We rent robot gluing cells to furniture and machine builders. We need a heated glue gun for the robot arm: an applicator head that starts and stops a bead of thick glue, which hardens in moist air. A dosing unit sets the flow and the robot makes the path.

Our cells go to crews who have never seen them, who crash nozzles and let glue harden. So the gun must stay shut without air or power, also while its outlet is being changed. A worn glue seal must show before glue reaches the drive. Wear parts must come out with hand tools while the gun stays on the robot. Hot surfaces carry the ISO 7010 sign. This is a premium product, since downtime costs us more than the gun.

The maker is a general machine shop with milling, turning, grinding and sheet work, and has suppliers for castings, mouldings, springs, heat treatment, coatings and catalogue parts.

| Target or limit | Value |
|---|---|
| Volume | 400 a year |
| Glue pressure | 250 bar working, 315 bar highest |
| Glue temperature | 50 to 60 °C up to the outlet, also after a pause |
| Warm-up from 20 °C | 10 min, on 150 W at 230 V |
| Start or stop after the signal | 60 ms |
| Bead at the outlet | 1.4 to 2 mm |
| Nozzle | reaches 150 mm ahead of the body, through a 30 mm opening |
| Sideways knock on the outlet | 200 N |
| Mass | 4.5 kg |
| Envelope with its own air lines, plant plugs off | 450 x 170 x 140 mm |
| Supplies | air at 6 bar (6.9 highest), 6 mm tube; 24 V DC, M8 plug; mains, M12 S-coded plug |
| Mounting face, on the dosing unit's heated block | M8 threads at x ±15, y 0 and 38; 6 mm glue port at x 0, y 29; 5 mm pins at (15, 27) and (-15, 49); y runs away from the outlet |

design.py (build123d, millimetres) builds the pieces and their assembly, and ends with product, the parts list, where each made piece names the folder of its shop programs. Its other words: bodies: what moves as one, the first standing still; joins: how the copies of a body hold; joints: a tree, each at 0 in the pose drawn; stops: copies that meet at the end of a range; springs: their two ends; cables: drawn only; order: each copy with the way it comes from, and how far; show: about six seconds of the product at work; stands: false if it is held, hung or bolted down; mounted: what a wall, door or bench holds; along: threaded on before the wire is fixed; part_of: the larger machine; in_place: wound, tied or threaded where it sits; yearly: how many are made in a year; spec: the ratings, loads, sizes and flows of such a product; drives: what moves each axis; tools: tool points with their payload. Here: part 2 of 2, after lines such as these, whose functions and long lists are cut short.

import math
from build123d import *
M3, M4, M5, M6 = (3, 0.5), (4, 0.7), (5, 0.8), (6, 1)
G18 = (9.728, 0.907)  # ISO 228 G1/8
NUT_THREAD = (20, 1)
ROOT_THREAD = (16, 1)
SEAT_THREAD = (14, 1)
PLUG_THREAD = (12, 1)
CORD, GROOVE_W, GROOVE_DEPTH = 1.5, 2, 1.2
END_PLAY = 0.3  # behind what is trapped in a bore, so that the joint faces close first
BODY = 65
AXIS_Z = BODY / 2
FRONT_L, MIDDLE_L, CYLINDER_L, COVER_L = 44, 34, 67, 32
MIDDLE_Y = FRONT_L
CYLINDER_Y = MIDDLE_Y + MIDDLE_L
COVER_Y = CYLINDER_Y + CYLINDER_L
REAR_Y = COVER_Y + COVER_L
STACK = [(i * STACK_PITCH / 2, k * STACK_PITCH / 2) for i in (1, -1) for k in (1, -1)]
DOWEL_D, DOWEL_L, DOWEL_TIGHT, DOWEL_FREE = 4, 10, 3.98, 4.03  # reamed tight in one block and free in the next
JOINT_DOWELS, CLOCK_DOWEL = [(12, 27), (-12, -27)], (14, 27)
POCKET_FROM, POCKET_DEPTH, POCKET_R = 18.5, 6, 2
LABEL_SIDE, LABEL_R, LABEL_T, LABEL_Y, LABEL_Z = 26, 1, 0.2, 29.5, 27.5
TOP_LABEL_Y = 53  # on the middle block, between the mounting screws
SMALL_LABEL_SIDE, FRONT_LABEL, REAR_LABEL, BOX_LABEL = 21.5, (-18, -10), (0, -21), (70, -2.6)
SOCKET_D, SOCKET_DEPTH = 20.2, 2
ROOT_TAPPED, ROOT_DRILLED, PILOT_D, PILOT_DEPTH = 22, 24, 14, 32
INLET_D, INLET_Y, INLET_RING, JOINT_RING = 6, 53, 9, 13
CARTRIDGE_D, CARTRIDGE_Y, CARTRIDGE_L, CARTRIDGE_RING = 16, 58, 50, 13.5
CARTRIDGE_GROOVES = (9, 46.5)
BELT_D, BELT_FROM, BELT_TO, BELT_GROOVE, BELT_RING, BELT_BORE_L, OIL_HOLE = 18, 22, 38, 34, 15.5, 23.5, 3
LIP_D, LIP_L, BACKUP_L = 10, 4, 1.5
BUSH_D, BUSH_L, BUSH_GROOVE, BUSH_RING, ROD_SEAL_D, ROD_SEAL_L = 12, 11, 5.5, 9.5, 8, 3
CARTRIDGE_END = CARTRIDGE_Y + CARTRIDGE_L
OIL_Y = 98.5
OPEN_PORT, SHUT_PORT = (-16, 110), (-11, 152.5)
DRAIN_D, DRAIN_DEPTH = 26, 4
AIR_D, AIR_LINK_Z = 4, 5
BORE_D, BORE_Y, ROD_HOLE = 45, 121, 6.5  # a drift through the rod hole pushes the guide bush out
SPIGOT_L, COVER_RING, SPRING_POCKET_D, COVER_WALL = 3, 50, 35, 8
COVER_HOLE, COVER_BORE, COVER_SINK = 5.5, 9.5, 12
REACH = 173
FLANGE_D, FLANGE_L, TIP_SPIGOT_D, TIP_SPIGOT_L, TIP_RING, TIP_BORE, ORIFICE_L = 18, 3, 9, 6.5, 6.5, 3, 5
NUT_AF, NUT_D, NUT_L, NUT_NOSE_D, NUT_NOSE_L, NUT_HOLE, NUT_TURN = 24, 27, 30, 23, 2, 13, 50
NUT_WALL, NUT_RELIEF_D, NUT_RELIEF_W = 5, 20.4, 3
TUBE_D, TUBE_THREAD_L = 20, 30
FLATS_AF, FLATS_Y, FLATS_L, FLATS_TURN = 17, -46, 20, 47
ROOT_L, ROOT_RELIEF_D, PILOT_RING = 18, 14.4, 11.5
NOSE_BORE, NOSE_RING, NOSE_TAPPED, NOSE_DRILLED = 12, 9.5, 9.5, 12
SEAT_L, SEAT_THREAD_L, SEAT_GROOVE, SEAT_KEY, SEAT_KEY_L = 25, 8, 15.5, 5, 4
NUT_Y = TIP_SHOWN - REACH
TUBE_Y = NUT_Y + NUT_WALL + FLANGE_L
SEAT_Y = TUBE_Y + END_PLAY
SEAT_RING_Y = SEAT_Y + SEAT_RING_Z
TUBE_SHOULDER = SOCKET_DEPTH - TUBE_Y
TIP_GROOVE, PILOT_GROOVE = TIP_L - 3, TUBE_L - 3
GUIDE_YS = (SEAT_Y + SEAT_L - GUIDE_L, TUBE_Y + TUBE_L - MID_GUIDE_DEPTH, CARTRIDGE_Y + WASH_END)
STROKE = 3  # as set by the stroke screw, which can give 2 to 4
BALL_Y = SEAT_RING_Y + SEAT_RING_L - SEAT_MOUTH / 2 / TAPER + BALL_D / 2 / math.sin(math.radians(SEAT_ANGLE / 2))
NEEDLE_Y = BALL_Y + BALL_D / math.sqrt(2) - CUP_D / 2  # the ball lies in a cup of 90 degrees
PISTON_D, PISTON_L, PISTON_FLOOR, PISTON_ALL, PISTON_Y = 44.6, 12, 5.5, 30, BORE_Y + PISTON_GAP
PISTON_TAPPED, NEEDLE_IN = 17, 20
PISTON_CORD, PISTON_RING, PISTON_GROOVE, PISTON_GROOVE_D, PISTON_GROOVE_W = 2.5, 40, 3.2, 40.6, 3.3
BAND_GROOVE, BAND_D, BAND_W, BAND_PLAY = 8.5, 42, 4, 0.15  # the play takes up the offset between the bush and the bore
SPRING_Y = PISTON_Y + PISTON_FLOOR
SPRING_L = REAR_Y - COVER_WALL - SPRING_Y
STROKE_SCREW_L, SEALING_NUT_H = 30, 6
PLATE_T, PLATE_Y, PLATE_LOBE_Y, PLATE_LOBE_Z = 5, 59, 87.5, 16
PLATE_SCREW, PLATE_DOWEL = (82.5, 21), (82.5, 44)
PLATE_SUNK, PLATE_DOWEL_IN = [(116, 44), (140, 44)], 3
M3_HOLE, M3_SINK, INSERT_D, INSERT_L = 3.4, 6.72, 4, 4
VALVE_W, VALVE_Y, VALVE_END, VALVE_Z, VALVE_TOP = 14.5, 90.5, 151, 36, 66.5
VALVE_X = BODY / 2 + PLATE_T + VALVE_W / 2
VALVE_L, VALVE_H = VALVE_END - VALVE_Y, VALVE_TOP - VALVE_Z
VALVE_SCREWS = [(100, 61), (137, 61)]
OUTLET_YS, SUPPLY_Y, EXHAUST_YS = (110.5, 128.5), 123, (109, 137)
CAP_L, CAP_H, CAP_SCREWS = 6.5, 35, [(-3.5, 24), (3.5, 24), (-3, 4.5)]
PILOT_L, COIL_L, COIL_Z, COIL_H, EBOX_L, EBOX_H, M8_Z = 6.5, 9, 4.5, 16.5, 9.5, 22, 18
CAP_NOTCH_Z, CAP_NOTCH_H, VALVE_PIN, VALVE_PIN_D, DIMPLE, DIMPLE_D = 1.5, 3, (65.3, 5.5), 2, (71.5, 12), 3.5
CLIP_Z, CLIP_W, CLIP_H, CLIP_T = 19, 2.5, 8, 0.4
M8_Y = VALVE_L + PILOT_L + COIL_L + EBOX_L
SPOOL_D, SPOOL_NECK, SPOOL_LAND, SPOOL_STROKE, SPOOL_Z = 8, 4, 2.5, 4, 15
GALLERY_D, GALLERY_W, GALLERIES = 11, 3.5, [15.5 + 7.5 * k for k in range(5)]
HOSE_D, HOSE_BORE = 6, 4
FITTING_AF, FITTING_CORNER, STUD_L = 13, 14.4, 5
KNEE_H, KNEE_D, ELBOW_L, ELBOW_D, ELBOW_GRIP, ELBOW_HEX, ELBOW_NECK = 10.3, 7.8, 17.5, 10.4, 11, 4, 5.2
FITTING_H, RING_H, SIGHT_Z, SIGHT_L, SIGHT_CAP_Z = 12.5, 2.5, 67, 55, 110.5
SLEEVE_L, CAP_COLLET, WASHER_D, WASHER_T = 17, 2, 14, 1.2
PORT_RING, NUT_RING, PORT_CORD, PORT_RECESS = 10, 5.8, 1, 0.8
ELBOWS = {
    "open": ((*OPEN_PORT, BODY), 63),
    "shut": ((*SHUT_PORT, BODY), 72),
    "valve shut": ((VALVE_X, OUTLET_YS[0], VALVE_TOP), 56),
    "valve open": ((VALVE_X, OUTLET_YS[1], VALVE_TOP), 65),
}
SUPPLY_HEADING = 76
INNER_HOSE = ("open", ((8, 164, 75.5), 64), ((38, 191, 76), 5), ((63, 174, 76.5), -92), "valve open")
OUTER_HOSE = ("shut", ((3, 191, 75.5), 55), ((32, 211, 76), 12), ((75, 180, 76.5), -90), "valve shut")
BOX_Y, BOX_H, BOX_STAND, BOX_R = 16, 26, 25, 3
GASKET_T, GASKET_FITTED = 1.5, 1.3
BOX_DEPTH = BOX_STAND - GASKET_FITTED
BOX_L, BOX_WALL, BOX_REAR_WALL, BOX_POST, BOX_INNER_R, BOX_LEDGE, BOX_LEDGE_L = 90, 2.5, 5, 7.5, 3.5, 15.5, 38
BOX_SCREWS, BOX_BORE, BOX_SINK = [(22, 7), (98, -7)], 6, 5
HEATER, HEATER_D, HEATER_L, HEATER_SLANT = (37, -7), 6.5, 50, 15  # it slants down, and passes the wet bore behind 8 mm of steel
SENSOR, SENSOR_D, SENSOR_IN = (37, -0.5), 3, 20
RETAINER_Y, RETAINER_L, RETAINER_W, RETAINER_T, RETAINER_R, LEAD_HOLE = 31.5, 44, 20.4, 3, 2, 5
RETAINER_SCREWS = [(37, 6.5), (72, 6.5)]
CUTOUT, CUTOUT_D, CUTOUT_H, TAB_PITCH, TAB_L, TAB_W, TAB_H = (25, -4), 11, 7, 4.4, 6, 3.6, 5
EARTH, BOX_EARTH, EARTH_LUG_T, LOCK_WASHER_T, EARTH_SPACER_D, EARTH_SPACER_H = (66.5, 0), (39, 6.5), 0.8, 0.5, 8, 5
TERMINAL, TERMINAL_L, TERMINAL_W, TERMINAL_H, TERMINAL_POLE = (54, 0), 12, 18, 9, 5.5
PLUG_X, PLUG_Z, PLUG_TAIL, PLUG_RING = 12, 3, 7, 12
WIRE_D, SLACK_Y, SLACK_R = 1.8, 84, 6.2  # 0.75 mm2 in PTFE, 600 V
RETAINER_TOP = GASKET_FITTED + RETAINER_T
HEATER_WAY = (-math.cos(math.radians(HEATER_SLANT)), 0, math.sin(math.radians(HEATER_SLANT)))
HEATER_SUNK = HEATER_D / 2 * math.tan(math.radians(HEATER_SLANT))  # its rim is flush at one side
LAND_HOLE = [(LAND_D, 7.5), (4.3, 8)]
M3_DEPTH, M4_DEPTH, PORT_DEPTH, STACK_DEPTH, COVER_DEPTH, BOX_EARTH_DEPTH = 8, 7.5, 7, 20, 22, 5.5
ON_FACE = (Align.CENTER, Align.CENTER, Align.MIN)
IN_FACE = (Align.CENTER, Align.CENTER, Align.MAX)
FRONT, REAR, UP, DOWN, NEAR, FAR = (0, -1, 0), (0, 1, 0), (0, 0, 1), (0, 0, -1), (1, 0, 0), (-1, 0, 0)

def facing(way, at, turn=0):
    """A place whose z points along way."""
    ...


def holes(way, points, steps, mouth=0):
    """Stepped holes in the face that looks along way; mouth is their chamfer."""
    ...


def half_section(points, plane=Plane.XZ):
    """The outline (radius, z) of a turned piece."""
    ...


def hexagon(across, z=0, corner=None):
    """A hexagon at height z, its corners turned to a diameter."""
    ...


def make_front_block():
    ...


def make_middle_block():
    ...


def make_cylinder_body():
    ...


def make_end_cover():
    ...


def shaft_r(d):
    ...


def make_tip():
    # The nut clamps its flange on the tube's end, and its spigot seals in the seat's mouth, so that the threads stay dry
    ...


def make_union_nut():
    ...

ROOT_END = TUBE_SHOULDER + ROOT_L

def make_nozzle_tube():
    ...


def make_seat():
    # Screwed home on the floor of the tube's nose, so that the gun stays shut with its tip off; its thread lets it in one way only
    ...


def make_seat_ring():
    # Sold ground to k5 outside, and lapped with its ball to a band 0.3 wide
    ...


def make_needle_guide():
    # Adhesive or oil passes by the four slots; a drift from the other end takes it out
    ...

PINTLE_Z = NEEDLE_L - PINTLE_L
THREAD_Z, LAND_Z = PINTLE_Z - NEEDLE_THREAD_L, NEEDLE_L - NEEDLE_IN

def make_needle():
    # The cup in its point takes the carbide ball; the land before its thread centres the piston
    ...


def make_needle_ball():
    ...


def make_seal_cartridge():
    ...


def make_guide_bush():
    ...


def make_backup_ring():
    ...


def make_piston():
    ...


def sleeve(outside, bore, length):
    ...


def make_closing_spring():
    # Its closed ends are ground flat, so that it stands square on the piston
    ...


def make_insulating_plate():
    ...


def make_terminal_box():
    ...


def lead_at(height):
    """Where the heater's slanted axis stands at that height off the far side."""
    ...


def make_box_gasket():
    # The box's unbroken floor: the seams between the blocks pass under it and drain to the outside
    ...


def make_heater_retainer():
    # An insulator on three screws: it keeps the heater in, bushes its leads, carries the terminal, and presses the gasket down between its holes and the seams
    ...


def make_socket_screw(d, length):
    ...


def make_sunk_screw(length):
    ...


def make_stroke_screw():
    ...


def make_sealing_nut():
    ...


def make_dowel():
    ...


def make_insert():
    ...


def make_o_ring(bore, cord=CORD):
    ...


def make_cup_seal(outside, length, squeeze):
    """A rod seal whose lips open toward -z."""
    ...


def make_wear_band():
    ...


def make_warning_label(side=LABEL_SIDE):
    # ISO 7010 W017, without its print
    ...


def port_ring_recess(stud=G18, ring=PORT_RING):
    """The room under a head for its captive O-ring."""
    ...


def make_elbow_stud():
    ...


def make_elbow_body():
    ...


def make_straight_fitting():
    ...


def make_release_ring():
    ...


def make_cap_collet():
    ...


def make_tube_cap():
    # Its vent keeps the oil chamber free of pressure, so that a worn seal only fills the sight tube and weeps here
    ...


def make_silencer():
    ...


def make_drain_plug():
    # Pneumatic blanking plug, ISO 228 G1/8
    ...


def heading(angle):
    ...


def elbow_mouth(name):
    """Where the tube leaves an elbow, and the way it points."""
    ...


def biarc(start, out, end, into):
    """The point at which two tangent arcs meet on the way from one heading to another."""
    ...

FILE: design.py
def make_hose(route):
    """An air tube; its origin is the mouth of its first elbow."""
    first, before, (middle, angle), after, last = route
    (origin, out), (end, back), along = elbow_mouth(first), elbow_mouth(last), heading(angle)
    start, end, middle = Vector(0, 0, 0), end - origin, Vector(middle) - origin
    enters, leaves = middle - along * SLEEVE_L / 2, middle + along * SLEEVE_L / 2
    before, after = [(Vector(at) - origin, heading(way)) for at, way in (before, after)]
    with BuildPart() as part:
        with BuildLine() as path:
            Line(start - out * ELBOW_GRIP, start)
            Line(enters, leaves)
            Line(end, end - back * ELBOW_GRIP)
            for (a, a_way), (b, b_way) in (((start, out), before), (before, (enters, along)), ((leaves, along), after), (after, (end, -back))):
                joint = biarc(a, a_way, b, b_way)
                TangentArc(a, joint, tangent=a_way)
                TangentArc(b, joint, tangent=-b_way)
        for stretch in path.edges():
            with BuildSketch(Plane(stretch @ 0, z_dir=stretch % 0)):
                Circle(HOSE_D / 2)
                Circle(HOSE_BORE / 2, mode=Mode.SUBTRACT)
            if stretch.geom_type == GeomType.LINE:
                extrude(amount=stretch.length)
            else:
                revolve(axis=Axis(stretch.arc_center, (stretch @ 0 - stretch.arc_center).cross(stretch % 0)), revolution_arc=math.degrees(stretch.length / stretch.radius))
    return part.part


def make_marker_sleeve():
    with BuildPart() as part:
        with BuildSketch(Plane.YZ):
            Circle(HOSE_D / 2 + 0.6)
            with Locations((0, HOSE_D / 2 + 1.1)):
                RectangleRounded(5.6, 2.6, 0.6)
                with Locations((0, 0.2)):
                    Rectangle(4.4, 1, mode=Mode.SUBTRACT)
            Circle(HOSE_D / 2, mode=Mode.SUBTRACT)
        extrude(amount=SLEEVE_L / 2, both=True)
    return part.part


# The solenoid valve, bought as one unit; the origin of its parts is the middle of the body's lower front edge

ON_EDGE = (Align.CENTER, Align.MIN, Align.MIN)


def make_valve_body():
    with BuildPart() as part:
        Box(VALVE_W, VALVE_L, VALVE_H, align=ON_EDGE)
        chamfer(part.edges().filter_by(Axis.Y), 0.4)
        holes(NEAR, [(VALVE_W / 2, y - VALVE_Y, z - VALVE_Z) for y, z in VALVE_SCREWS], [(3.2, VALVE_W)])
        holes(UP, [(0, y - VALVE_Y, VALVE_H) for y in OUTLET_YS], [(G18[0], PORT_DEPTH)])
        holes(DOWN, [(0, y - VALVE_Y, 0) for y in (SUPPLY_Y, *EXHAUST_YS)], [(G18[0], PORT_DEPTH)])
        holes(FRONT, [(x, 0, z) for x, z in CAP_SCREWS], [(2, 4)])
        # Spool bore and its five galleries
        holes(FRONT, [(0, 0, SPOOL_Z)], [(SPOOL_D, VALVE_L)])
        holes(FRONT, [(0, y - GALLERY_W / 2, SPOOL_Z) for y in GALLERIES], [(GALLERY_D, GALLERY_W)])
        holes(UP, [(0, y, VALVE_H - 1) for y in GALLERIES[1::2]], [(GALLERY_W - 0.3, VALVE_H - 1 - SPOOL_Z)])
        holes(DOWN, [(0, y, 1) for y in GALLERIES[::2]], [(GALLERY_W - 0.3, SPOOL_Z - 1)])
    return part.part


def make_valve_spool():
    length = VALVE_L - SPOOL_STROKE
    lands = [(0, GALLERIES[0] - GALLERY_W - SPOOL_STROKE), (GALLERIES[-1] + GALLERY_W, length)]
    lands += [(y - (SPOOL_STROKE + SPOOL_LAND) / 2, y - (SPOOL_STROKE - SPOOL_LAND) / 2) for y in GALLERIES[1::2]]
    with BuildPart() as part:
        Cylinder(SPOOL_NECK / 2, length, align=ON_FACE)
        for start, end in lands:
            with Locations((0, 0, start)):
                Cylinder(shaft_r(SPOOL_D), end - start, align=ON_FACE)
    return part.part


def make_valve_end_cap():
    with BuildPart() as part:
        with Locations((0, -CAP_L, -0.5)):
            Box(VALVE_W, CAP_L, CAP_H, align=ON_EDGE)
        chamfer(part.edges().filter_by(Axis.Z).group_by(Axis.Y)[0], 1.5)
        chamfer(part.faces().sort_by(Axis.Z)[-1].edges(), 0.6)
        with BuildSketch(Plane.XY.offset(CAP_H - 0.5)):
            with Locations((0, -CAP_L / 2 - 1)):
                Circle(3.2)
        extrude(amount=-1.2, mode=Mode.SUBTRACT)
        holes(FRONT, [(x, -CAP_L, z) for x, z in CAP_SCREWS], [(4.2, 2.2), (2.2, CAP_L)])
        with Locations((VALVE_W / 2, -CAP_L, CAP_NOTCH_Z)):
            Box(2.4, CAP_L - 2, CAP_NOTCH_H, align=ON_EDGE, mode=Mode.SUBTRACT)
    return part.part


def make_valve_pilot_head():
    with BuildPart() as part:
        with Locations((0, VALVE_L, 0)):
            Box(VALVE_W, PILOT_L, CAP_H - 1, align=ON_EDGE)
        with Locations((0, VALVE_L, COIL_Z + COIL_H)):
            Box(VALVE_W, PILOT_L + COIL_L, CAP_H - 1 - COIL_Z - COIL_H, align=ON_EDGE)
        chamfer(part.faces().sort_by(Axis.Z)[-1].edges(), 0.6)
        holes(NEAR, [(VALVE_W / 2, *VALVE_PIN)], [(VALVE_PIN_D, VALVE_W)])
    return part.part


def make_valve_pin():
    with BuildPart() as part:
        Cylinder(VALVE_PIN_D / 2, VALVE_W)
        chamfer(part.edges().filter_by(GeomType.CIRCLE), 0.3)
    return part.part


def make_valve_clip():
    # Holds the connector on the pilot head
    with BuildPart() as part:
        Box(CLIP_T, CLIP_W, CLIP_H, align=ON_EDGE)
    return part.part


def connector_outline():
    with BuildSketch(Plane.YZ) as sketch:
        with Locations((M8_Y, COIL_Z + 1.5)):
            Rectangle(EBOX_L, EBOX_H, align=(Align.MAX, Align.MIN))
        chamfer(sketch.vertices().group_by(Axis.Y)[0].sort_by(Axis.X)[0], 2.5)
    return sketch.sketch


def make_valve_coil():
    with BuildPart() as part:
        with Locations((0, VALVE_L + PILOT_L, COIL_Z)):
            Box(VALVE_W, COIL_L + 5, COIL_H, align=ON_EDGE)
        extrude(connector_outline(), amount=VALVE_W / 2, both=True, mode=Mode.SUBTRACT)
        holes(NEAR, [(VALVE_W / 2, *DIMPLE)], [(DIMPLE_D, 0.3)])
    return part.part


def make_valve_connector():
    with BuildPart() as part:
        extrude(connector_outline(), amount=VALVE_W / 2, both=True)
        # Way of the coil's two leads
        holes(REAR, [(0, M8_Y, M8_Z)], [(5, EBOX_L)])
    return part.part


def plug_pins(count, circle, z, length):
    """The pins of a round plug and the key that clocks it."""
    with Locations((0, 0, z)):
        with PolarLocations(circle / 2, count):
            Cylinder(0.5, length, align=ON_FACE)
        with PolarLocations(0.8 * circle, 1, start_angle=180 / count):
            Box(1.6, 1, length, align=ON_FACE)


def make_valve_plug():
    # IEC 61076-2-104 M8, three pins
    with BuildPart() as part:
        revolve(half_section([(0, 0), (4.6, 0), (4.6, 2), (4, 2), (4, 10.5), (3.5, 11), (2.9, 11), (2.9, 4), (0, 4)]), Axis.Z)
        plug_pins(3, 3.4, 4, 6)
    return part.part


# Electric parts under the terminal box

def make_heater():
    with BuildPart() as part:
        Cylinder(shaft_r(HEATER_D), HEATER_L, align=IN_FACE)
        chamfer(part.edges().sort_by(Axis.Z)[0], 0.4)
    return part.part


def make_sensor():
    # Screws in from outside, with its own IEC 61076-2-104 M8 plug; its leads stay inside the earthed stem
    with BuildPart() as part:
        Cylinder(shaft_r(SENSOR_D), BOX_STAND + SENSOR_IN, align=IN_FACE)
        chamfer(part.edges().sort_by(Axis.Z)[0], 0.4)
        Cylinder(M6[0] / 2, BOX_DEPTH - BOX_LEDGE, align=IN_FACE)
        extrude(hexagon(10, 0, 11), amount=3)
        revolve(half_section([(0, 0), (4, 0), (4, 10.5), (3.5, 11), (2.9, 11), (2.9, 4), (0, 4)]), Axis.Z)
        plug_pins(3, 3.4, 4, 6)
        port_ring_recess(M6, NUT_RING)
    return part.part


def make_cutout():
    with BuildPart() as part:
        Cylinder(M4[0] / 2, STUD_L, align=IN_FACE)
        extrude(hexagon(10, 0, CUTOUT_D), amount=3)
        Cylinder(4.6, CUTOUT_H, align=ON_FACE)
        # Its two tabs, with the leads' insulated push-on receptacles
        with Locations((0, 0, CUTOUT_H)):
            with GridLocations(0, TAB_PITCH, 1, 2):
                Box(TAB_L, TAB_W, TAB_H, align=ON_FACE)
    return part.part


def make_terminal_block():
    with BuildPart() as part:
        Box(TERMINAL_L, TERMINAL_W, TERMINAL_H, align=ON_FACE)
        fillet(part.edges().filter_by(Axis.Z), 1)
        holes(UP, [(0, 0, TERMINAL_H)], [(6, TERMINAL_H / 2), (M3_HOLE, TERMINAL_H)])
        for way in (1, -1):
            holes((way, 0, 0), [(way * TERMINAL_L / 2, k * TERMINAL_POLE, TERMINAL_H / 2) for k in (1, -1)], [(3, 2)])
            holes(UP, [(way * TERMINAL_L / 4, k * TERMINAL_POLE, TERMINAL_H) for k in (1, -1)], [(3.5, 2)])
    return part.part


def make_earth_lug(d):
    # Crimp ring terminal for a screw of d
    with BuildPart() as part:
        with BuildSketch():
            Circle(d)
            Rectangle(d + 5, 3.2, align=(Align.MIN, Align.CENTER))
            Circle(d / 2 + 0.15, mode=Mode.SUBTRACT)
        extrude(amount=EARTH_LUG_T)
        with Locations((d + 1, 0, 0)):
            Box(4, 3.2, 3, align=(Align.MIN, Align.CENTER, Align.MIN))
    return part.part


def make_lock_washer(d):
    # Serrated washer, held captive on its screw; its teeth are left off
    return sleeve(2 * d, d + 0.2, LOCK_WASHER_T)


def make_heater_plug():
    # IEC 61076-2-111 M12, S-coded: live, neutral and earth, with potted leads
    with BuildPart() as part:
        revolve(half_section([(0, -PLUG_TAIL), (5, -PLUG_TAIL), (5, -BOX_REAR_WALL), (6, -BOX_REAR_WALL), (6, 13.5), (5.5, 14), (4.6, 14), (4.6, 5), (0, 5)]), Axis.Z)
        extrude(hexagon(16, 0, 17.6), amount=3.5)
        plug_pins(3, 5.4, 5, 7)
        port_ring_recess(PLUG_THREAD, PLUG_RING)
    return part.part


# Places

def on_axis(y, turn=0):
    """A turned piece with its front end at y; turn is measured from x toward z."""
    return facing(REAR, (0, y, AXIS_Z), -turn)


def across(way, points, y, turn=0):
    return [facing(way, (x, y, AXIS_Z + z), turn) for x, z in points]


def in_box(at, height=0):
    """A point that stands height off the far side."""
    return (-BODY / 2 - height, at[0], AXIS_Z + at[1])


def beside(at, height):
    """A place that stands height off the valve side."""
    return facing(NEAR, (BODY / 2 + height, *at))


def sleeve_place(route):
    return Pos(route[2][0]) * Rot(0, 0, route[2][1])


VALVE_AT = Pos(VALVE_X, VALVE_Y, VALVE_Z)
SUPPLY_AT = (VALVE_X, SUPPLY_Y, VALVE_Z)
ELBOW_PORTS = [facing(UP, at, 30) for at, _ in ELBOWS.values()] + [facing(DOWN, SUPPLY_AT, 30)]
DRAIN_PORT = beside((OIL_Y, AXIS_Z), -DRAIN_DEPTH)
SENSOR_AT = facing(FAR, in_box(SENSOR, BOX_STAND))
PLUG_AT = facing(REAR, in_box((BOX_Y + BOX_L, PLUG_Z), GASKET_FITTED + PLUG_X))
LEDGE_H = GASKET_FITTED + BOX_LEDGE
LABELS_AT = [beside((LABEL_Y, LABEL_Z), 0), facing(UP, (0, TOP_LABEL_Y, BODY))]
SMALL_LABELS_AT = [*across(FRONT, [FRONT_LABEL], 0), *across(REAR, [REAR_LABEL], REAR_Y, 180), facing(FAR, in_box(BOX_LABEL, BOX_STAND), 180)]

if __name__ == "__main__":
    dowel, backup, release_ring, clip = make_dowel(), make_backup_ring(), make_release_ring(), make_valve_clip()
    lip_seal, elbow_stud, elbow_body = make_cup_seal(LIP_D, LIP_L, 0.02), make_elbow_stud(), make_elbow_body()
    cartridge_ring, silencer, guide = make_o_ring(CARTRIDGE_RING), make_silencer(), make_needle_guide()
    assembly = Compound(children=[
        Pos(0, 0, AXIS_Z) * make_front_block(),  # Front block-1
        Pos(0, MIDDLE_Y, AXIS_Z) * make_middle_block(),  # Middle block-1
        Pos(0, CYLINDER_Y, AXIS_Z) * make_cylinder_body(),  # Cylinder body-1
        Pos(0, COVER_Y, AXIS_Z) * make_end_cover(),  # End cover-1
        *[place * make_socket_screw(6, 90) for place in across(FRONT, STACK, POCKET_DEPTH, 20)],  # Stack screw
        *[place * make_socket_screw(5, 40) for place in across(REAR, STACK, REAR_Y - COVER_SINK)],  # Cover screw
        *[place * dowel for place in across(REAR, JOINT_DOWELS, MIDDLE_Y - DOWEL_L / 2)],  # Dowel
        *[across(REAR, [CLOCK_DOWEL], y - DOWEL_L / 2)[0] * dowel for y in (CYLINDER_Y, COVER_Y)],  # Dowel
        beside(PLATE_DOWEL, PLATE_DOWEL_IN - DOWEL_L) * dowel,  # Dowel-5
        *[place * make_warning_label() for place in LABELS_AT],  # Warning label
        *[place * make_warning_label(SMALL_LABEL_SIDE) for place in SMALL_LABELS_AT],  # Small label
        on_axis(-REACH) * make_tip(),  # Tip-1
        on_axis(NUT_Y, NUT_TURN) * make_union_nut(),  # Union nut-1
        on_axis(TUBE_Y, FLATS_TURN) * make_nozzle_tube(),  # Nozzle tube-1
        on_axis(SEAT_Y) * make_seat(),  # Seat-1
        on_axis(SEAT_RING_Y) * make_seat_ring(),  # Seat ring-1
        *[on_axis(y) * guide for y in GUIDE_YS],  # Needle guide
        on_axis(TIP_GROOVE - REACH) * make_o_ring(TIP_RING),  # Tip O-ring-1
        on_axis(SEAT_Y + SEAT_GROOVE) * make_o_ring(NOSE_RING),  # Nose O-ring-1
        on_axis(TUBE_Y + PILOT_GROOVE) * make_o_ring(PILOT_RING),  # Root O-ring-1
        on_axis(MIDDLE_Y + GROOVE_DEPTH / 2) * make_o_ring(JOINT_RING),  # Joint O-ring-1
        Pos(0, INLET_Y, CORD / 2) * make_o_ring(INLET_RING),  # Inlet O-ring-1
        on_axis(CARTRIDGE_Y) * make_seal_cartridge(),  # Seal cartridge-1
        *[on_axis(CARTRIDGE_Y + z) * cartridge_ring for z in CARTRIDGE_GROOVES],  # Cartridge O-ring
        on_axis(CARTRIDGE_Y + BELT_GROOVE) * make_o_ring(BELT_RING),  # Belt O-ring-1
        *[on_axis(y) * lip_seal for y in (CARTRIDGE_Y + END_PLAY, CARTRIDGE_END - BACKUP_L - LIP_L)],  # Lip seal
        *[on_axis(y) * backup for y in (CARTRIDGE_Y + END_PLAY + LIP_L, CARTRIDGE_END - BACKUP_L)],  # Backup ring
        on_axis(CARTRIDGE_END) * make_guide_bush(),  # Guide bush-1
        on_axis(CARTRIDGE_END + BUSH_GROOVE) * make_o_ring(BUSH_RING),  # Bush O-ring-1
        facing(FRONT, (0, CARTRIDGE_END + BUSH_L - END_PLAY, AXIS_Z)) * make_cup_seal(ROD_SEAL_D, ROD_SEAL_L, 0.15),  # Rod seal-1
        on_axis(NEEDLE_Y) * make_needle(),  # Needle-1
        on_axis(BALL_Y) * make_needle_ball(),  # Needle ball-1
        on_axis(PISTON_Y) * make_piston(),  # Piston-1
        on_axis(PISTON_Y + PISTON_GROOVE) * make_o_ring(PISTON_RING, PISTON_CORD),  # Piston seal-1
        on_axis(PISTON_Y + BAND_GROOVE) * make_wear_band(),  # Wear band-1
        on_axis(SPRING_Y) * make_closing_spring(),  # Closing spring-1
        on_axis(COVER_Y - GROOVE_DEPTH / 2) * make_o_ring(COVER_RING),  # Cover O-ring-1
        on_axis(PISTON_Y + PISTON_ALL + STROKE + STROKE_SCREW_L) * make_stroke_screw(),  # Stroke screw-1
        on_axis(REAR_Y) * make_sealing_nut(),  # Sealing nut-1
        on_axis(REAR_Y + PORT_RECESS / 2) * make_o_ring(NUT_RING, PORT_CORD),  # Nut O-ring-1
        DRAIN_PORT * make_drain_plug(),  # Drain plug-1
        Pos(0, OIL_Y, BODY) * sleeve(WASHER_D, 9.8, WASHER_T),  # Sealing washer-1
        Pos(0, OIL_Y, BODY) * Rot(0, 0, 20) * make_straight_fitting(),  # Straight fitting-1
        Pos(0, OIL_Y, BODY + FITTING_H) * release_ring,  # Fitting ring-1
        Pos(0, OIL_Y, SIGHT_Z) * sleeve(HOSE_D, HOSE_BORE, SIGHT_L),  # Sight tube-1
        facing(DOWN, (0, OIL_Y, SIGHT_CAP_Z)) * release_ring,  # Cap ring-1
        Pos(0, OIL_Y, SIGHT_CAP_Z) * make_cap_collet(),  # Cap collet-1
        Pos(0, OIL_Y, SIGHT_CAP_Z + CAP_COLLET) * make_tube_cap(),  # Tube cap-1
        beside((PLATE_Y, PLATE_LOBE_Z), 0) * make_insulating_plate(),  # Insulating plate-1
        beside(PLATE_SCREW, PLATE_T) * make_socket_screw(3, 12),  # Plate screw-1
        *[beside(at, PLATE_T) * make_sunk_screw(12) for at in PLATE_SUNK],  # Sunk screw
        *[facing(FAR, (BODY / 2, *at)) * make_insert() for at in VALVE_SCREWS],  # Insert
        VALVE_AT * make_valve_body(),  # Valve body-1
        VALVE_AT * facing(REAR, (0, 0, SPOOL_Z)) * make_valve_spool(),  # Valve spool-1
        VALVE_AT * make_valve_end_cap(),  # Valve end cap-1
        *[VALVE_AT * facing(FRONT, (x, 2.2 - CAP_L, z)) * make_socket_screw(2, 8) for x, z in CAP_SCREWS],  # Valve cap screw
        VALVE_AT * make_valve_pilot_head(),  # Valve pilot head-1
        VALVE_AT * facing(NEAR, (0, *VALVE_PIN)) * make_valve_pin(),  # Valve pin-1
        *[VALVE_AT * Pos(i * (VALVE_W + CLIP_T) / 2, M8_Y - EBOX_L - CLIP_W / 3, CLIP_Z) * clip for i in (1, -1)],  # Valve clip
        VALVE_AT * make_valve_coil(),  # Valve coil-1
        VALVE_AT * make_valve_connector(),  # Valve connector-1
        VALVE_AT * facing(REAR, (0, M8_Y, M8_Z)) * make_valve_plug(),  # Valve plug-1
        *[beside(at, PLATE_T + VALVE_W) * make_socket_screw(3, 20) for at in VALVE_SCREWS],  # Valve screw
        *[place * elbow_stud for place in ELBOW_PORTS],  # Elbow stud
        *[place * Pos(0, 0, PORT_RECESS / 2) * make_o_ring(PORT_RING, PORT_CORD) for place in (*ELBOW_PORTS, DRAIN_PORT)],  # Port O-ring
        *[Pos(at) * Rot(0, 0, angle) * elbow_body for at, angle in ELBOWS.values()],  # Elbow body
        facing(DOWN, SUPPLY_AT, -SUPPLY_HEADING) * elbow_body,  # Elbow body-5
        *[facing(DOWN, (VALVE_X, y, VALVE_Z)) * silencer for y in EXHAUST_YS],  # Silencer
        Pos(elbow_mouth("open")[0]) * make_hose(INNER_HOSE),  # Opening hose-1
        Pos(elbow_mouth("shut")[0]) * make_hose(OUTER_HOSE),  # Closing hose-1
        *[sleeve_place(route) * make_marker_sleeve() for route in (INNER_HOSE, OUTER_HOSE)],  # Marker sleeve
        facing(HEATER_WAY, Vector(in_box(HEATER)) - Vector(HEATER_WAY) * HEATER_SUNK) * make_heater(),  # Heater-1
        SENSOR_AT * make_sensor(),  # Temperature sensor-1
        SENSOR_AT * Pos(0, 0, PORT_RECESS / 2) * make_o_ring(NUT_RING, PORT_CORD),  # Sensor O-ring-1
        facing(FAR, in_box((BOX_Y, 0))) * make_box_gasket(),  # Box gasket-1
        facing(FAR, in_box((RETAINER_Y, 0), GASKET_FITTED)) * make_heater_retainer(),  # Heater retainer-1
        *[facing(FAR, in_box(at, RETAINER_TOP)) * make_socket_screw(3, 10) for at in RETAINER_SCREWS],  # Retainer screw
        facing(FAR, in_box(CUTOUT)) * make_cutout(),  # Thermal cut-out-1
        facing(FAR, in_box(TERMINAL, RETAINER_TOP)) * make_terminal_block(),  # Terminal block-1
        facing(FAR, in_box(TERMINAL, RETAINER_TOP + TERMINAL_H / 2)) * make_socket_screw(3, 16),  # Terminal screw-1
        facing(FAR, in_box(EARTH)) * sleeve(EARTH_SPACER_D, M4[0] + 0.3, EARTH_SPACER_H),  # Earth spacer-1
        facing(FAR, in_box(EARTH, EARTH_SPACER_H)) * make_earth_lug(4),  # Earth lug-1
        facing(FAR, in_box(EARTH, EARTH_SPACER_H + EARTH_LUG_T)) * make_lock_washer(4),  # Earth washer-1
        facing(FAR, in_box(EARTH, EARTH_SPACER_H + EARTH_LUG_T + LOCK_WASHER_T)) * make_socket_screw(4, 12),  # Earth screw-1
        Pos(in_box((BOX_Y, 0), GASKET_FITTED)) * make_terminal_box(),  # Terminal box-1
        facing(NEAR, in_box(BOX_EARTH, LEDGE_H)) * make_earth_lug(3),  # Box earth lug-1
        facing(NEAR, in_box(BOX_EARTH, LEDGE_H - EARTH_LUG_T)) * make_lock_washer(3),  # Box earth washer-1
        facing(NEAR, in_box(BOX_EARTH, LEDGE_H - EARTH_LUG_T - LOCK_WASHER_T)) * make_socket_screw(3, 6),  # Box earth screw-1
        PLUG_AT * make_heater_plug(),  # Heater plug-1
        PLUG_AT * Pos(0, 0, PORT_RECESS / 2) * make_o_ring(PLUG_RING, PORT_CORD),  # Plug O-ring-1
        *[facing(FAR, in_box(at, BOX_STAND - BOX_SINK)) * make_socket_screw(3, 25) for at in BOX_SCREWS],  # Box screw
    ])


def made(folder, material, finish, **more):
    return {"folder": folder, "material": material, "finish": finish, **more}


def bought(name, material, finish, grams, **more):
    return {"bought": name, "material": material, "finish": finish, "grams": grams, **more}


def o_ring(bore, cord=CORD):
    return {"bought": f"ORING {bore}x{cord}", "material": "rubber FKM", "finish": "black rubber"}


def thread(size, male, start, end):
    return {"male": male, "d": size[0], "pitch": size[1], "from": list(start), "to": list(end)}


def axial_thread(size, male, start, end):
    return thread(size, male, (0, 0, start), (0, 0, end))


def put(*copies, way, travel):
    return {"put": list(copies), "from": list(way), "travel": travel}


def copies(name, count):
    return [f"{name}-{k + 1}" for k in range(count)]


def wire(colour, *points):
    """A lead in the terminal box, through (y, height over the needle, height off the side)."""
    return {"d": WIRE_D, "finish": colour + " plastic", "through": [["frame", list(in_box(p[:2], p[2]))] for p in points]}


def turn_of_slack(y, low, z_from, z_to, start=0, end=360):
    """Points of a lead that curls away from the blocks, lowest at y, and drifts sideways to pass itself."""
    step = 30 if end > start else -30
    return [(y + SLACK_R * math.sin(math.radians(a)), z_from + (z_to - z_from) * (a - start) / (end - start), low + SLACK_R * (1 - math.cos(math.radians(a))))
            for a in range(start, end + step, step)]


STAINLESS, ALUMINIUM, ANODISED = "stainless steel 303", "aluminium 6061-T6", "black anodised"
VALVE = "5/2 solenoid valve G1/8, 14 mm, 24 V DC 1 W, M8 plug"
ELBOW, STRAIGHT, TUBE_CAP = "push-in elbow G1/8 for 6 mm tube", "push-in fitting G1/8 for 6 mm tube", "push-in cap for 6 mm tube, vented"
PORT_STUD = [axial_thread(G18, True, 0, -STUD_L)]
VALVE_PORTS = [thread(G18, False, (0, y - VALVE_Y, VALVE_H), (0, y - VALVE_Y, VALVE_H - PORT_DEPTH)) for y in OUTLET_YS]
VALVE_PORTS += [thread(G18, False, (0, y - VALVE_Y, 0), (0, y - VALVE_Y, PORT_DEPTH)) for y in (SUPPLY_Y, *EXHAUST_YS)]
VALVE_PARTS = ["Valve body-1", "Valve spool-1", "Valve end cap-1", *copies("Valve cap screw", 3), "Valve pilot head-1", "Valve pin-1", *copies("Valve clip", 2),
               "Valve coil-1", "Valve connector-1", "Valve plug-1"]
AIR_IN = list(Vector(SUPPLY_AT) - Vector(0, 0, KNEE_H) + heading(SUPPLY_HEADING) * (ELBOW_L - 2))
PLUG_Y, PLUG_H = BOX_Y + BOX_L - PLUG_TAIL, GASKET_FITTED + PLUG_X
POLE_FRONT, POLE_REAR, POLE_H = TERMINAL[0] - TERMINAL_L / 2 + 2, TERMINAL[0] + TERMINAL_L / 2 - 2, RETAINER_TOP + TERMINAL_H / 2
TAB_Y, TAB_TOP = CUTOUT[0] + TAB_L / 2, CUTOUT_H + TAB_H / 2
BOX_LUG_Y, BOX_LUG_H, LUG_END, LUG_TOP = BOX_EARTH[0] + 8, LEDGE_H - 1.5, EARTH[0] + 9, EARTH_SPACER_H + 1.5
HEATER_LEADS = [[(HEATER[0] + i * (WIRE_D + 0.1) / 2, lead_at(height)[1], height) for height in (-HEATER_SUNK, 2)] for i in (-1, 1)]

product = {
    "name": "Heated needle-valve glue gun",
    "yearly": 400,
    "part_of": "robot gluing system",
    "pieces": {
        "Front block": made("front_block", STAINLESS, "stainless steel", threads=[thread(ROOT_THREAD, False, (0, SOCKET_DEPTH, 0), (0, ROOT_TAPPED, 0))]),
        "Middle block": made("middle_block", STAINLESS, "stainless steel"),
        "Cylinder body": made("cylinder_body", ALUMINIUM, ANODISED),
        "End cover": made("end_cover", ALUMINIUM, ANODISED, threads=[thread(M6, False, (0, COVER_L - COVER_WALL, 0), (0, COVER_L, 0))]),
        "Tip": made("tip", "copper", "copper"),
        "Union nut": made("union_nut", "free-cutting steel 11SMnPb30", "zinc steel", threads=[axial_thread(NUT_THREAD, False, NUT_WALL + NUT_RELIEF_W, NUT_L)]),
        "Nozzle tube": made("nozzle_tube", STAINLESS, "stainless steel",
                            threads=[axial_thread(NUT_THREAD, True, 0, TUBE_THREAD_L), axial_thread(ROOT_THREAD, True, TUBE_SHOULDER + GROOVE_W, ROOT_END),
                                     axial_thread(SEAT_THREAD, False, 0, NOSE_TAPPED)]),
        "Seat": made("seat", "stainless steel 420", "stainless steel", threads=[axial_thread(SEAT_THREAD, True, 0, SEAT_THREAD_L)]),
        "Needle guide": made("needle_guide", "phosphor bronze", "bronze"),
        "Needle": made("needle", "stainless steel 420", "stainless steel", threads=[axial_thread(M4, True, THREAD_Z, PINTLE_Z)]),
        "Seal cartridge": made("seal_cartridge", STAINLESS, "stainless steel"),
        "Guide bush": made("guide_bush", "phosphor bronze", "bronze"),

        "Piston": made("piston", "aluminium 7075-T6", "aluminium", threads=[axial_thread(M4, False, LAND_HOLE[1][1], PISTON_TAPPED)]),
        "Closing spring": made("closing_spring", "spring steel", "blackened steel"),
        "Insulating plate": made("insulating_plate", "acetal (POM)", "white plastic"),
        "Terminal box": made("terminal_box", ALUMINIUM, "#5d6068 paint"),
        "Heater retainer": made("heater_retainer", "phenolic laminate", "brown plastic"),
        "Box gasket": made("box_gasket", "silicone", "dark grey rubber"),
        "Stack screw": {"bought": "ISO4762 M6x90", "finish": "zinc steel"},
        "Cover screw": {"bought": "ISO4762 M5x40", "finish": "zinc steel"},
        "Plate screw": {"bought": "ISO4762 M3x12", "finish": "zinc steel"},
        "Sunk screw": {"bought": "ISO10642 M3x12"},
        "Valve screw": {"bought": "ISO4762 M3x20", "finish": "stainless steel"},
        "Retainer screw": {"bought": "ISO4762 M3x10"},
        "Terminal screw": {"bought": "ISO4762 M3x16"},
        "Earth screw": {"bought": "ISO4762 M4x12"},
        "Box earth screw": {"bought": "ISO4762 M3x6"},
        "Box screw": {"bought": "ISO4762 M3x25"},
        "Stroke screw": {"bought": "ISO4026 M6x30"},
        "Sealing nut": bought("sealing nut M6", "steel C45", "zinc steel", 3, threads=[axial_thread(M6, False, PORT_RECESS, SEALING_NUT_H)]),
        "Dowel": {"bought": "ISO2338 4x10"},
        "Insert": {"bought": "INSERT M3x4"},
        "Tip O-ring": o_ring(TIP_RING),
        "Nose O-ring": o_ring(NOSE_RING),
        "Root O-ring": o_ring(PILOT_RING),
        "Joint O-ring": o_ring(JOINT_RING),
        "Inlet O-ring": o_ring(INLET_RING),
        "Cartridge O-ring": o_ring(CARTRIDGE_RING),
        "Belt O-ring": o_ring(BELT_RING),
        "Port O-ring": o_ring(PORT_RING, PORT_CORD),
        "Nut O-ring": o_ring(NUT_RING, PORT_CORD),
        "Bush O-ring": o_ring(BUSH_RING),
        "Sensor O-ring": o_ring(NUT_RING, PORT_CORD),
        "Plug O-ring": o_ring(PLUG_RING, PORT_CORD),
        "Sealing washer": bought("polyamide sealing washer G1/8", "PA6", "grey plastic", 0.1),
        "Cover O-ring": o_ring(COVER_RING),
        "Piston seal": o_ring(PISTON_RING, PISTON_CORD),
        "Seat ring": bought("tungsten carbide valve seat 7x2.5x4", "tungsten carbide", "dark grey steel", 1.6),
        "Needle ball": bought("tungsten carbide ball 3.5, grade 10", "tungsten carbide", "dark grey steel", 0.3),
        "Backup ring": bought("PEEK back-up ring 4x10x1.5", "PEEK", "#b9a98c plastic", 0.1),
        "Lip seal": bought("spring-energised PTFE lip seal 4x10x4, 350 bar", "PTFE", "dark grey plastic", 0.5, flexible=True),  # drawn as fitted, without the spring that presses its lips
        "Rod seal": bought("FKM U-cup rod seal 4x8x3", "rubber FKM", "black rubber", 0.2),
        "Wear band": bought("split PTFE guide ring 45x42x4", "PTFE", "brown plastic", 1.5, flexible=True),
        "Warning label": bought("self-adhesive polyester warning label, hot surface, 25 mm", "PET", "#e6b412 plastic", 0.1),
        "Small label": bought("self-adhesive polyester warning label, hot surface, 20 mm", "PET", "#e6b412 plastic", 0.1),
        "Drain plug": bought("hexagon socket screw plug G1/8", "stainless steel 304", "stainless steel", 7, threads=PORT_STUD),
        "Straight fitting": bought(STRAIGHT, "brass C360", "nickel", 10, threads=PORT_STUD),
        "Fitting ring": bought(STRAIGHT, "acetal (POM)", "#14a5e1 plastic", 0.2),
        "Sight tube": bought("clear PU tube 6x4", "TPU", "clear", 1),
        "Tube cap": bought(TUBE_CAP, "PBT-GF30", "black plastic", 1.5),
        "Cap collet": bought(TUBE_CAP, "brass C360", "nickel", 1),
        "Cap ring": bought(TUBE_CAP, "acetal (POM)", "#14a5e1 plastic", 0.2),
        "Elbow stud": bought(ELBOW, "brass C360", "nickel", 6, threads=PORT_STUD),
        "Elbow body": bought(ELBOW, "PA6-GF30", "black plastic", 2),
        "Silencer": bought("sintered bronze silencer G1/8, flat, 12 across flats", "brass C360", "brass", 6, threads=PORT_STUD),
        "Opening hose": bought("blue PU air hose 6x4, 10 bar", "TPU", "#0a9be1 plastic", 3.5, flexible=True, tube=HOSE_D),
        "Closing hose": bought("blue PU air hose 6x4, 10 bar", "TPU", "#0a9be1 plastic", 4, flexible=True, tube=HOSE_D),
        "Marker sleeve": bought("clear marker sleeve for 6 mm tube", "PVC", "clear", 0.4),
        "Valve body": bought(VALVE, ALUMINIUM, "#a9abb3 paint", 52, threads=VALVE_PORTS),
        "Valve spool": bought(VALVE, ALUMINIUM, "aluminium", 4),
        "Valve end cap": bought(VALVE, "PA6-GF30", "#cfd1d0 plastic", 4),
        "Valve cap screw": bought(VALVE, "steel C45", "zinc steel", 0.3),
        "Valve pilot head": bought(VALVE, "PA6-GF30", "#cfd1d0 plastic", 6),
        "Valve pin": bought(VALVE, "stainless steel 304", "stainless steel", 0.3),
        "Valve clip": bought(VALVE, "stainless steel 304", "stainless steel", 0.06),
        "Valve coil": bought(VALVE, "PA6-GF30", "black plastic", 11),
        "Valve connector": bought(VALVE, "PA6-GF30", "black plastic", 4),
        "Valve plug": bought(VALVE, "brass C360", "nickel", 3),
        "Heater": bought("cartridge heater 6.5x50, 230 V 150 W", "stainless steel 304", "stainless steel", 9),
        "Temperature sensor": bought("screw-in Pt100 temperature sensor M6, stem 3x45, M8 plug, for the cabinet's thermostat", "stainless steel 304", "stainless steel", 7,
                                     threads=[axial_thread(M6, True, 0, BOX_LEDGE - BOX_DEPTH)]),
        "Thermal cut-out": bought("thermal cut-out 70 C, 250 V 2.5 A, M4 stud", ALUMINIUM, "aluminium", 3, threads=[axial_thread(M4, True, 0, -STUD_L)]),
        "Terminal block": bought("ceramic terminal block, 2 poles, 250 V 6 A", "ceramic", "white plastic", 7),
        "Earth spacer": bought("brass spacer 8x4.3x5", "brass C360", "nickel", 1.5),
        "Earth lug": bought("ring terminal M4 for the earth wire", "copper", "tin", 0.7),
        "Earth washer": bought("serrated lock washer M4", "spring steel", "zinc steel", 0.1),
        "Box earth lug": bought("ring terminal M3 for the earth wire", "copper", "tin", 0.5),
        "Box earth washer": bought("serrated lock washer M3", "spring steel", "zinc steel", 0.1),
        "Heater plug": bought("panel plug M12 S-coded, 2 pins and earth, 630 V 12 A", "brass C360", "nickel", 14, threads=[axial_thread(PLUG_THREAD, True, 0, -BOX_REAR_WALL)]),
    },
    "bodies": {
        "frame": ["Middle block-1"],
        "needle": ["Needle-1", "Needle ball-1", "Piston-1", "Piston seal-1", "Wear band-1"],
        "spool": ["Valve spool-1"],
    },
    "joins": [
        ["Seat ring-1", "Seat-1", "press"],
        ["Needle guide-1", "Seat-1", "press"], ["Needle guide-2", "Nozzle tube-1", "press"], ["Needle guide-3", "Seal cartridge-1", "press"],
        ["Needle ball-1", "Needle-1", "solder"],  # silver solder, by induction, with the shank kept cool
        *[[name, "Middle block-1", "press"] for name in copies("Dowel", 3)],
        ["Dowel-4", "Cylinder body-1", "press"], ["Dowel-5", "Cylinder body-1", "press"],
        *[[name, "Insulating plate-1", "press"] for name in copies("Insert", 2)],  # knurled, and melted in
        ["Inlet O-ring-1", "Middle block-1", "press"],  # its groove grips it until the gun is bolted to the robot's bracket
        ["Warning label-1", "Front block-1", "glue"], ["Warning label-2", "Middle block-1", "glue"],
        ["Small label-1", "Front block-1", "glue"], ["Small label-2", "End cover-1", "glue"], ["Small label-3", "Terminal box-1", "glue"],
        # Toothed collets grip the tubes, and let go when their rings are pushed
        ["Sight tube-1", "Straight fitting-1", "press"], ["Sight tube-1", "Tube cap-1", "press"],
        ["Opening hose-1", "Elbow body-1", "press"], ["Opening hose-1", "Elbow body-4", "press"],
        ["Closing hose-1", "Elbow body-2", "press"], ["Closing hose-1", "Elbow body-3", "press"],
        # Inside the bought fittings: elbows swivel on sealed studs, and release rings slide in their collets
        *[[stud, body, "press"] for stud, body in zip(copies("Elbow stud", 5), copies("Elbow body", 5))],
        ["Cap collet-1", "Tube cap-1", "press"], ["Cap ring-1", "Cap collet-1", "press"], ["Fitting ring-1", "Straight fitting-1", "press"],
        # The sleeves hold on their tubes by friction
        ["Marker sleeve-1", "Opening hose-1", "press"], ["Marker sleeve-2", "Closing hose-1", "press"],
    ],
    "joints": [
        {"name": "needle", "type": "slide", "on": "frame", "moves": "needle", "at": [0, CARTRIDGE_END, AXIS_Z], "axis": REAR, "range": [0, STROKE]},
        {"name": "spool", "type": "slide", "on": "frame", "moves": "spool", "at": [VALVE_X, SUPPLY_Y, VALVE_Z + SPOOL_Z], "axis": REAR, "range": [0, SPOOL_STROKE]},
    ],
    "stops": [
        {"joint": "needle", "at": 0, "between": ["Needle ball-1", "Seat ring-1"]},
        {"joint": "needle", "at": STROKE, "between": ["Piston-1", "Stroke screw-1"]},
        {"joint": "spool", "at": 0, "between": ["Valve spool-1", "Valve end cap-1"]},
        {"joint": "spool", "at": SPOOL_STROKE, "between": ["Valve spool-1", "Valve pilot head-1"]},
    ],
    "springs": [{"copy": "Closing spring-1", "from": ["frame", [0, SPRING_Y + SPRING_L, AXIS_Z]], "to": ["needle", [0, SPRING_Y, AXIS_Z]]}],
    # Air forces at 6 and 6.9 bar: on the piston less the needle, of which the spring takes 619 to 717 N in opening, and on the spool's end
    "drives": [
        {"joint": "needle", "by": ["Cylinder body-1", "Piston-1"], "rated": 945, "peak": 1085, "speed": 100},
        {"joint": "spool", "by": ["Valve body-1", "Valve spool-1"], "rated": 30, "peak": 34, "speed": 270},
    ],
    "tools": [{"on": "Tip-1", "at": [0, -REACH, AXIS_Z], "payload_kg": 0}],
    # Supplies, all switched in the gluing cabinet, whose emergency stop cuts coil and heater so that the needle shuts:
    #   24 V DC, 0.05 A: a short-circuit-proof PLC output feeds the valve coil through the valve's M8 plug.
    #   230 V AC, 0.65 A: a solid-state relay, behind a contactor, a 1 A fuse and a 30 mA earth-leakage breaker, feeds the heater through the M12 plug;
    #     live runs by the terminal and the cut-out, neutral by the terminal. The box holds mains leads only, all of 0.75 mm2.
    #   Pt100: the cabinet's thermostat input, set to 55 C, reads it through the sensor's own M8 plug, outside the box.
    #     The thermostat throttles the heater early in warm-up; at 60 C the cabinet drops the contactor.
    #   Earth: from the M12 plug to a screw of its own in the box, and on from that lug to another in the middle block.
    # A turn of slack in each lead lets the box be laid aside; two terminal screws and the earth screw then free it.
    "cables": [
        *[{"d": 0.8, "finish": colour + " plastic", "through": [["frame", [VALVE_X + x, VALVE_Y + y, VALVE_Z + M8_Z]] for y in (M8_Y, M8_Y - EBOX_L)]}
          for colour, x in (("brown", 1.2), ("blue", -1.2))],
        wire("brown", (POLE_REAR, TERMINAL_POLE, POLE_H), (62, TERMINAL_POLE + 0.1, POLE_H), (78, 7.5, POLE_H), *turn_of_slack(SLACK_Y, POLE_H, 8, 5.6), (91, 5.5, 10), (PLUG_Y, PLUG_Z + 2.3, PLUG_H - 1.4)),
        wire("brown", (TAB_Y, CUTOUT[1] + TAB_PITCH / 2, TAB_TOP), (31, -1, TAB_TOP), (37, 3.2, TAB_TOP), (43, 5.3, 9), (POLE_FRONT, TERMINAL_POLE, POLE_H)),
        wire("white", *HEATER_LEADS[0], (35.5, -5.8, 5.2), (34, -5.6, 7.5), (31.6, -5.8, 9), (TAB_Y, CUTOUT[1] - TAB_PITCH / 2, TAB_TOP)),
        wire("white", *HEATER_LEADS[1], (38.5, -5.8, 4.7), (40, -5.5, 6.8), (42.5, -5.5, 8.2), (46, -5.5, 8.8), (POLE_FRONT, -TERMINAL_POLE, POLE_H)),
        wire("blue", (POLE_REAR, -TERMINAL_POLE, POLE_H), (62, -TERMINAL_POLE, POLE_H), (78, -5.8, POLE_H), *turn_of_slack(SLACK_Y, POLE_H, -5.5, -3.1), (91, -1.4, 10), (PLUG_Y, PLUG_Z - 2.3, PLUG_H - 1.4)),
        wire("green", (BOX_LUG_Y, BOX_EARTH[1] + 1, BOX_LUG_H), (70, 3, 16), (PLUG_Y, PLUG_Z, PLUG_H + 2.7)),
        wire("green", (BOX_LUG_Y, BOX_EARTH[1] - 1, BOX_LUG_H), (62, 0.7, 16.2), (73, 0.1, 18.5), *turn_of_slack(LUG_END + 4, LUG_TOP, 0, 0, 180, 0), (LUG_END, EARTH[1], LUG_TOP)),
    ],
    # Torques in N m: stack screws 10, cover screws 5, nozzle tube 25, seat 12 and union nut 18 with anti-seize, box and retainer screws 0.4,
    # piston 1.2, with the needle held in a collet. The robot shakes the gun, so the piston takes strong threadlocker, and all screws but the earth and stroke screws medium.
    # The cover is first pressed 2 mm down on the spring by hand, against up to 65 N, so that its screws bite 3 mm and can draw it down the other 17 mm. The sensor goes in with heat paste before the box's screws are tightened, and lines the box up.
    # The bracket is the heated outlet block of the dosing unit. The bare tube cools in a pause, so the controller purges it before the next bead.
    "order": [
        put("Middle block-1", way=UP, travel=80),
        put("Dowel-1", "Dowel-2", "Joint O-ring-1", way=FRONT, travel=15),
        put("Dowel-3", way=REAR, travel=15),
        {"group": "cartridge", "steps": [
            {"put": ["Seal cartridge-1"]},
            put("Needle guide-3", way=REAR, travel=40),
            put("Backup ring-1", way=FRONT, travel=12),
            put("Lip seal-1", way=FRONT, travel=10),
            put("Lip seal-2", way=REAR, travel=12),
            put("Backup ring-2", way=REAR, travel=10),
            put("Cartridge O-ring-1", way=FRONT, travel=15),
            put("Belt O-ring-1", way=REAR, travel=20),
            put("Cartridge O-ring-2", way=REAR, travel=10)]},
        put("@cartridge", way=REAR, travel=30),
        {"group": "bush", "steps": [{"put": ["Guide bush-1"]}, put("Rod seal-1", "Bush O-ring-1", way=REAR, travel=10)]},
        {"group": "cylinder", "steps": [
            {"put": ["Cylinder body-1"]},
            put("@bush", way=FRONT, travel=45),
            put("Dowel-4", "Cover O-ring-1", way=REAR, travel=15),
            put("Dowel-5", "Port O-ring-6", way=NEAR, travel=15),
            put("Drain plug-1", way=NEAR, travel=15)]},
        put("@cylinder", way=REAR, travel=40),
        put("Front block-1", way=FRONT, travel=20),
        put(*copies("Stack screw", 4), way=FRONT, travel=105),
        {"group": "tube", "steps": [{"put": ["Nozzle tube-1"]}, put("Needle guide-2", way=REAR, travel=55), put("Root O-ring-1", way=REAR, travel=10)]},
        put("@tube", way=FRONT, travel=35),
        {"group": "seat", "steps": [
            {"put": ["Seat-1"]},
            put("Seat ring-1", way=REAR, travel=15),
            put("Needle guide-1", "Nose O-ring-1", way=REAR, travel=15)]},
        put("@seat", way=FRONT, travel=30),
        {"group": "tip", "steps": [{"put": ["Tip-1"]}, put("Tip O-ring-1", way=REAR, travel=10)]},
        put("@tip", way=FRONT, travel=15),
        put("Union nut-1", way=FRONT, travel=60),
        {"group": "piston", "steps": [
            {"put": ["Piston-1"]},
            put("Piston seal-1", way=FRONT, travel=10),
            {"put": ["Wear band-1"], "in_place": "opened"}]},
        {"group": "needle", "steps": [
            {"put": ["Needle-1"]},
            put("Needle ball-1", way=FRONT, travel=10),
            put("@piston", way=REAR, travel=25)]},
        put("@needle", way=REAR, travel=290),
        put("Closing spring-1", way=REAR, travel=30),
        put("End cover-1", way=REAR, travel=35),
        put(*copies("Cover screw", 4), way=REAR, travel=55),
        put("Stroke screw-1", way=REAR, travel=30),
        put("Nut O-ring-1", way=REAR, travel=15),
        put("Sealing nut-1", way=REAR, travel=15),
        put("Heater-1", way=HEATER_WAY, travel=60),
        put("Thermal cut-out-1", way=FAR, travel=20),
        put("Box gasket-1", way=FAR, travel=20),
        put("Heater retainer-1", way=FAR, travel=20),
        put(*copies("Retainer screw", 2), "Terminal block-1", "Earth spacer-1", way=FAR, travel=20),
        put("Terminal screw-1", "Earth lug-1", way=FAR, travel=25),
        put("Earth washer-1", way=FAR, travel=20),
        put("Earth screw-1", way=FAR, travel=25),
        {"group": "box", "steps": [
            {"put": ["Terminal box-1"]},
            put("Plug O-ring-1", way=REAR, travel=10),
            put("Heater plug-1", way=REAR, travel=15),
            put("Box earth lug-1", way=NEAR, travel=20),
            put("Box earth washer-1", way=NEAR, travel=20),
            put("Box earth screw-1", way=NEAR, travel=25)]},
        put("@box", way=FAR, travel=25),
        put("Sensor O-ring-1", way=FAR, travel=10),
        put("Temperature sensor-1", way=FAR, travel=50),
        put(*copies("Box screw", 2), way=FAR, travel=35),
        {"group": "plate", "steps": [{"put": ["Insulating plate-1"]}, put(*copies("Insert", 2), way=FAR, travel=10)]},
        put("@plate", way=NEAR, travel=15),
        put("Plate screw-1", *copies("Sunk screw", 2), way=NEAR, travel=20),
        {"group": "valve", "steps": [
            {"put": VALVE_PARTS},
            put("Silencer-2", "Port O-ring-5", way=DOWN, travel=12),
            put("Port O-ring-3", "Port O-ring-4", way=UP, travel=10),
            put("Elbow stud-5", "Elbow body-5", way=DOWN, travel=15),
            put("Silencer-1", way=DOWN, travel=12),  # finger tight, after the supply elbow, whose spanner comes from this side
            put("Elbow stud-4", "Elbow body-4", way=UP, travel=15),
            put("Elbow stud-3", "Elbow body-3", way=UP, travel=25)]},
        put("@valve", way=NEAR, travel=20),
        put(*copies("Valve screw", 2), way=NEAR, travel=30),
        put("Port O-ring-1", "Port O-ring-2", "Sealing washer-1", way=UP, travel=10),
        put("Elbow stud-1", "Elbow body-1", way=UP, travel=15),
        put("Elbow stud-2", "Elbow body-2", way=UP, travel=15),
        put("Straight fitting-1", "Fitting ring-1", way=UP, travel=25),
        put("Sight tube-1", way=UP, travel=20),
        put("Tube cap-1", "Cap collet-1", "Cap ring-1", way=UP, travel=20),
        {"put": ["Opening hose-1", "Closing hose-1"], "in_place": "threaded"},  # bent by hand and pushed into their elbows, their sleeves already on
        {"put": ["Marker sleeve-1"], "along": "Opening hose-1"},
        {"put": ["Marker sleeve-2"], "along": "Closing hose-1"},
        put("Warning label-1", way=NEAR, travel=15),
        put("Warning label-2", way=UP, travel=15),
        put("Small label-1", way=FRONT, travel=15),
        put("Small label-2", way=REAR, travel=15),
        put("Small label-3", way=FAR, travel=15),
        put("Inlet O-ring-1", way=DOWN, travel=10),
    ],
    "show": [
        {"move": {"spool": SPOOL_STROKE}, "seconds": 0.5},
        {"move": {"needle": STROKE}, "seconds": 0.7},
        {"move": {"needle": STROKE}, "seconds": 1.5},
        {"move": {"spool": 0}, "seconds": 0.5},
        {"move": {"needle": 0}, "seconds": 0.7},
        {"move": {"spool": SPOOL_STROKE}, "seconds": 0.4},
        {"move": {"needle": STROKE}, "seconds": 0.6},
        {"move": {"spool": 0}, "seconds": 0.4},
        {"move": {"needle": 0}, "seconds": 0.6},
    ],
    "stands": False,
    "mounted": ["Front block-1", "Middle block-1"],
    "spec": {
        "grams": 4000,
        "volts": 230, "watts": 150, "hot": {"Heater-1": 125},  # the sheath while warming up; the blocks are held at 50 to 60 C
        "work": [{"drive": "needle", "by": "fluid", "out": "needle", "travel": STROKE, "rated": 945}],
        # The highest pressures of adhesive and air, and a knock on the tip
        "loads": [*[{"in": name, "bar": 315} for name in ("Nozzle tube-1", "Front block-1", "Middle block-1")], {"in": "Cylinder body-1", "bar": 6.9},
                  {"on": "Tip-1", "newtons": 200, "way": DOWN, "at": [0, -REACH, AXIS_Z]}],
        "flows": [
            {"of": "adhesive", "bar": 250, "in": [0, INLET_Y, 2], "out": [0, 1 - REACH, AXIS_Z], "open": {"needle": STROKE}, "shut": {"needle": 0}, "bore": 1.5},
            {"of": "air", "bar": 6, "in": AIR_IN, "out": [OPEN_PORT[0], BORE_Y - 2, AXIS_Z + AIR_LINK_Z], "open": {"spool": SPOOL_STROKE}, "shut": {"spool": 0}, "bore": 2},
            {"of": "air", "bar": 6, "in": AIR_IN, "out": [*SHUT_PORT, AXIS_Z + SPRING_POCKET_D / 2], "open": {"spool": 0}, "shut": {"spool": SPOOL_STROKE}, "bore": 2},
        ],
    },
}
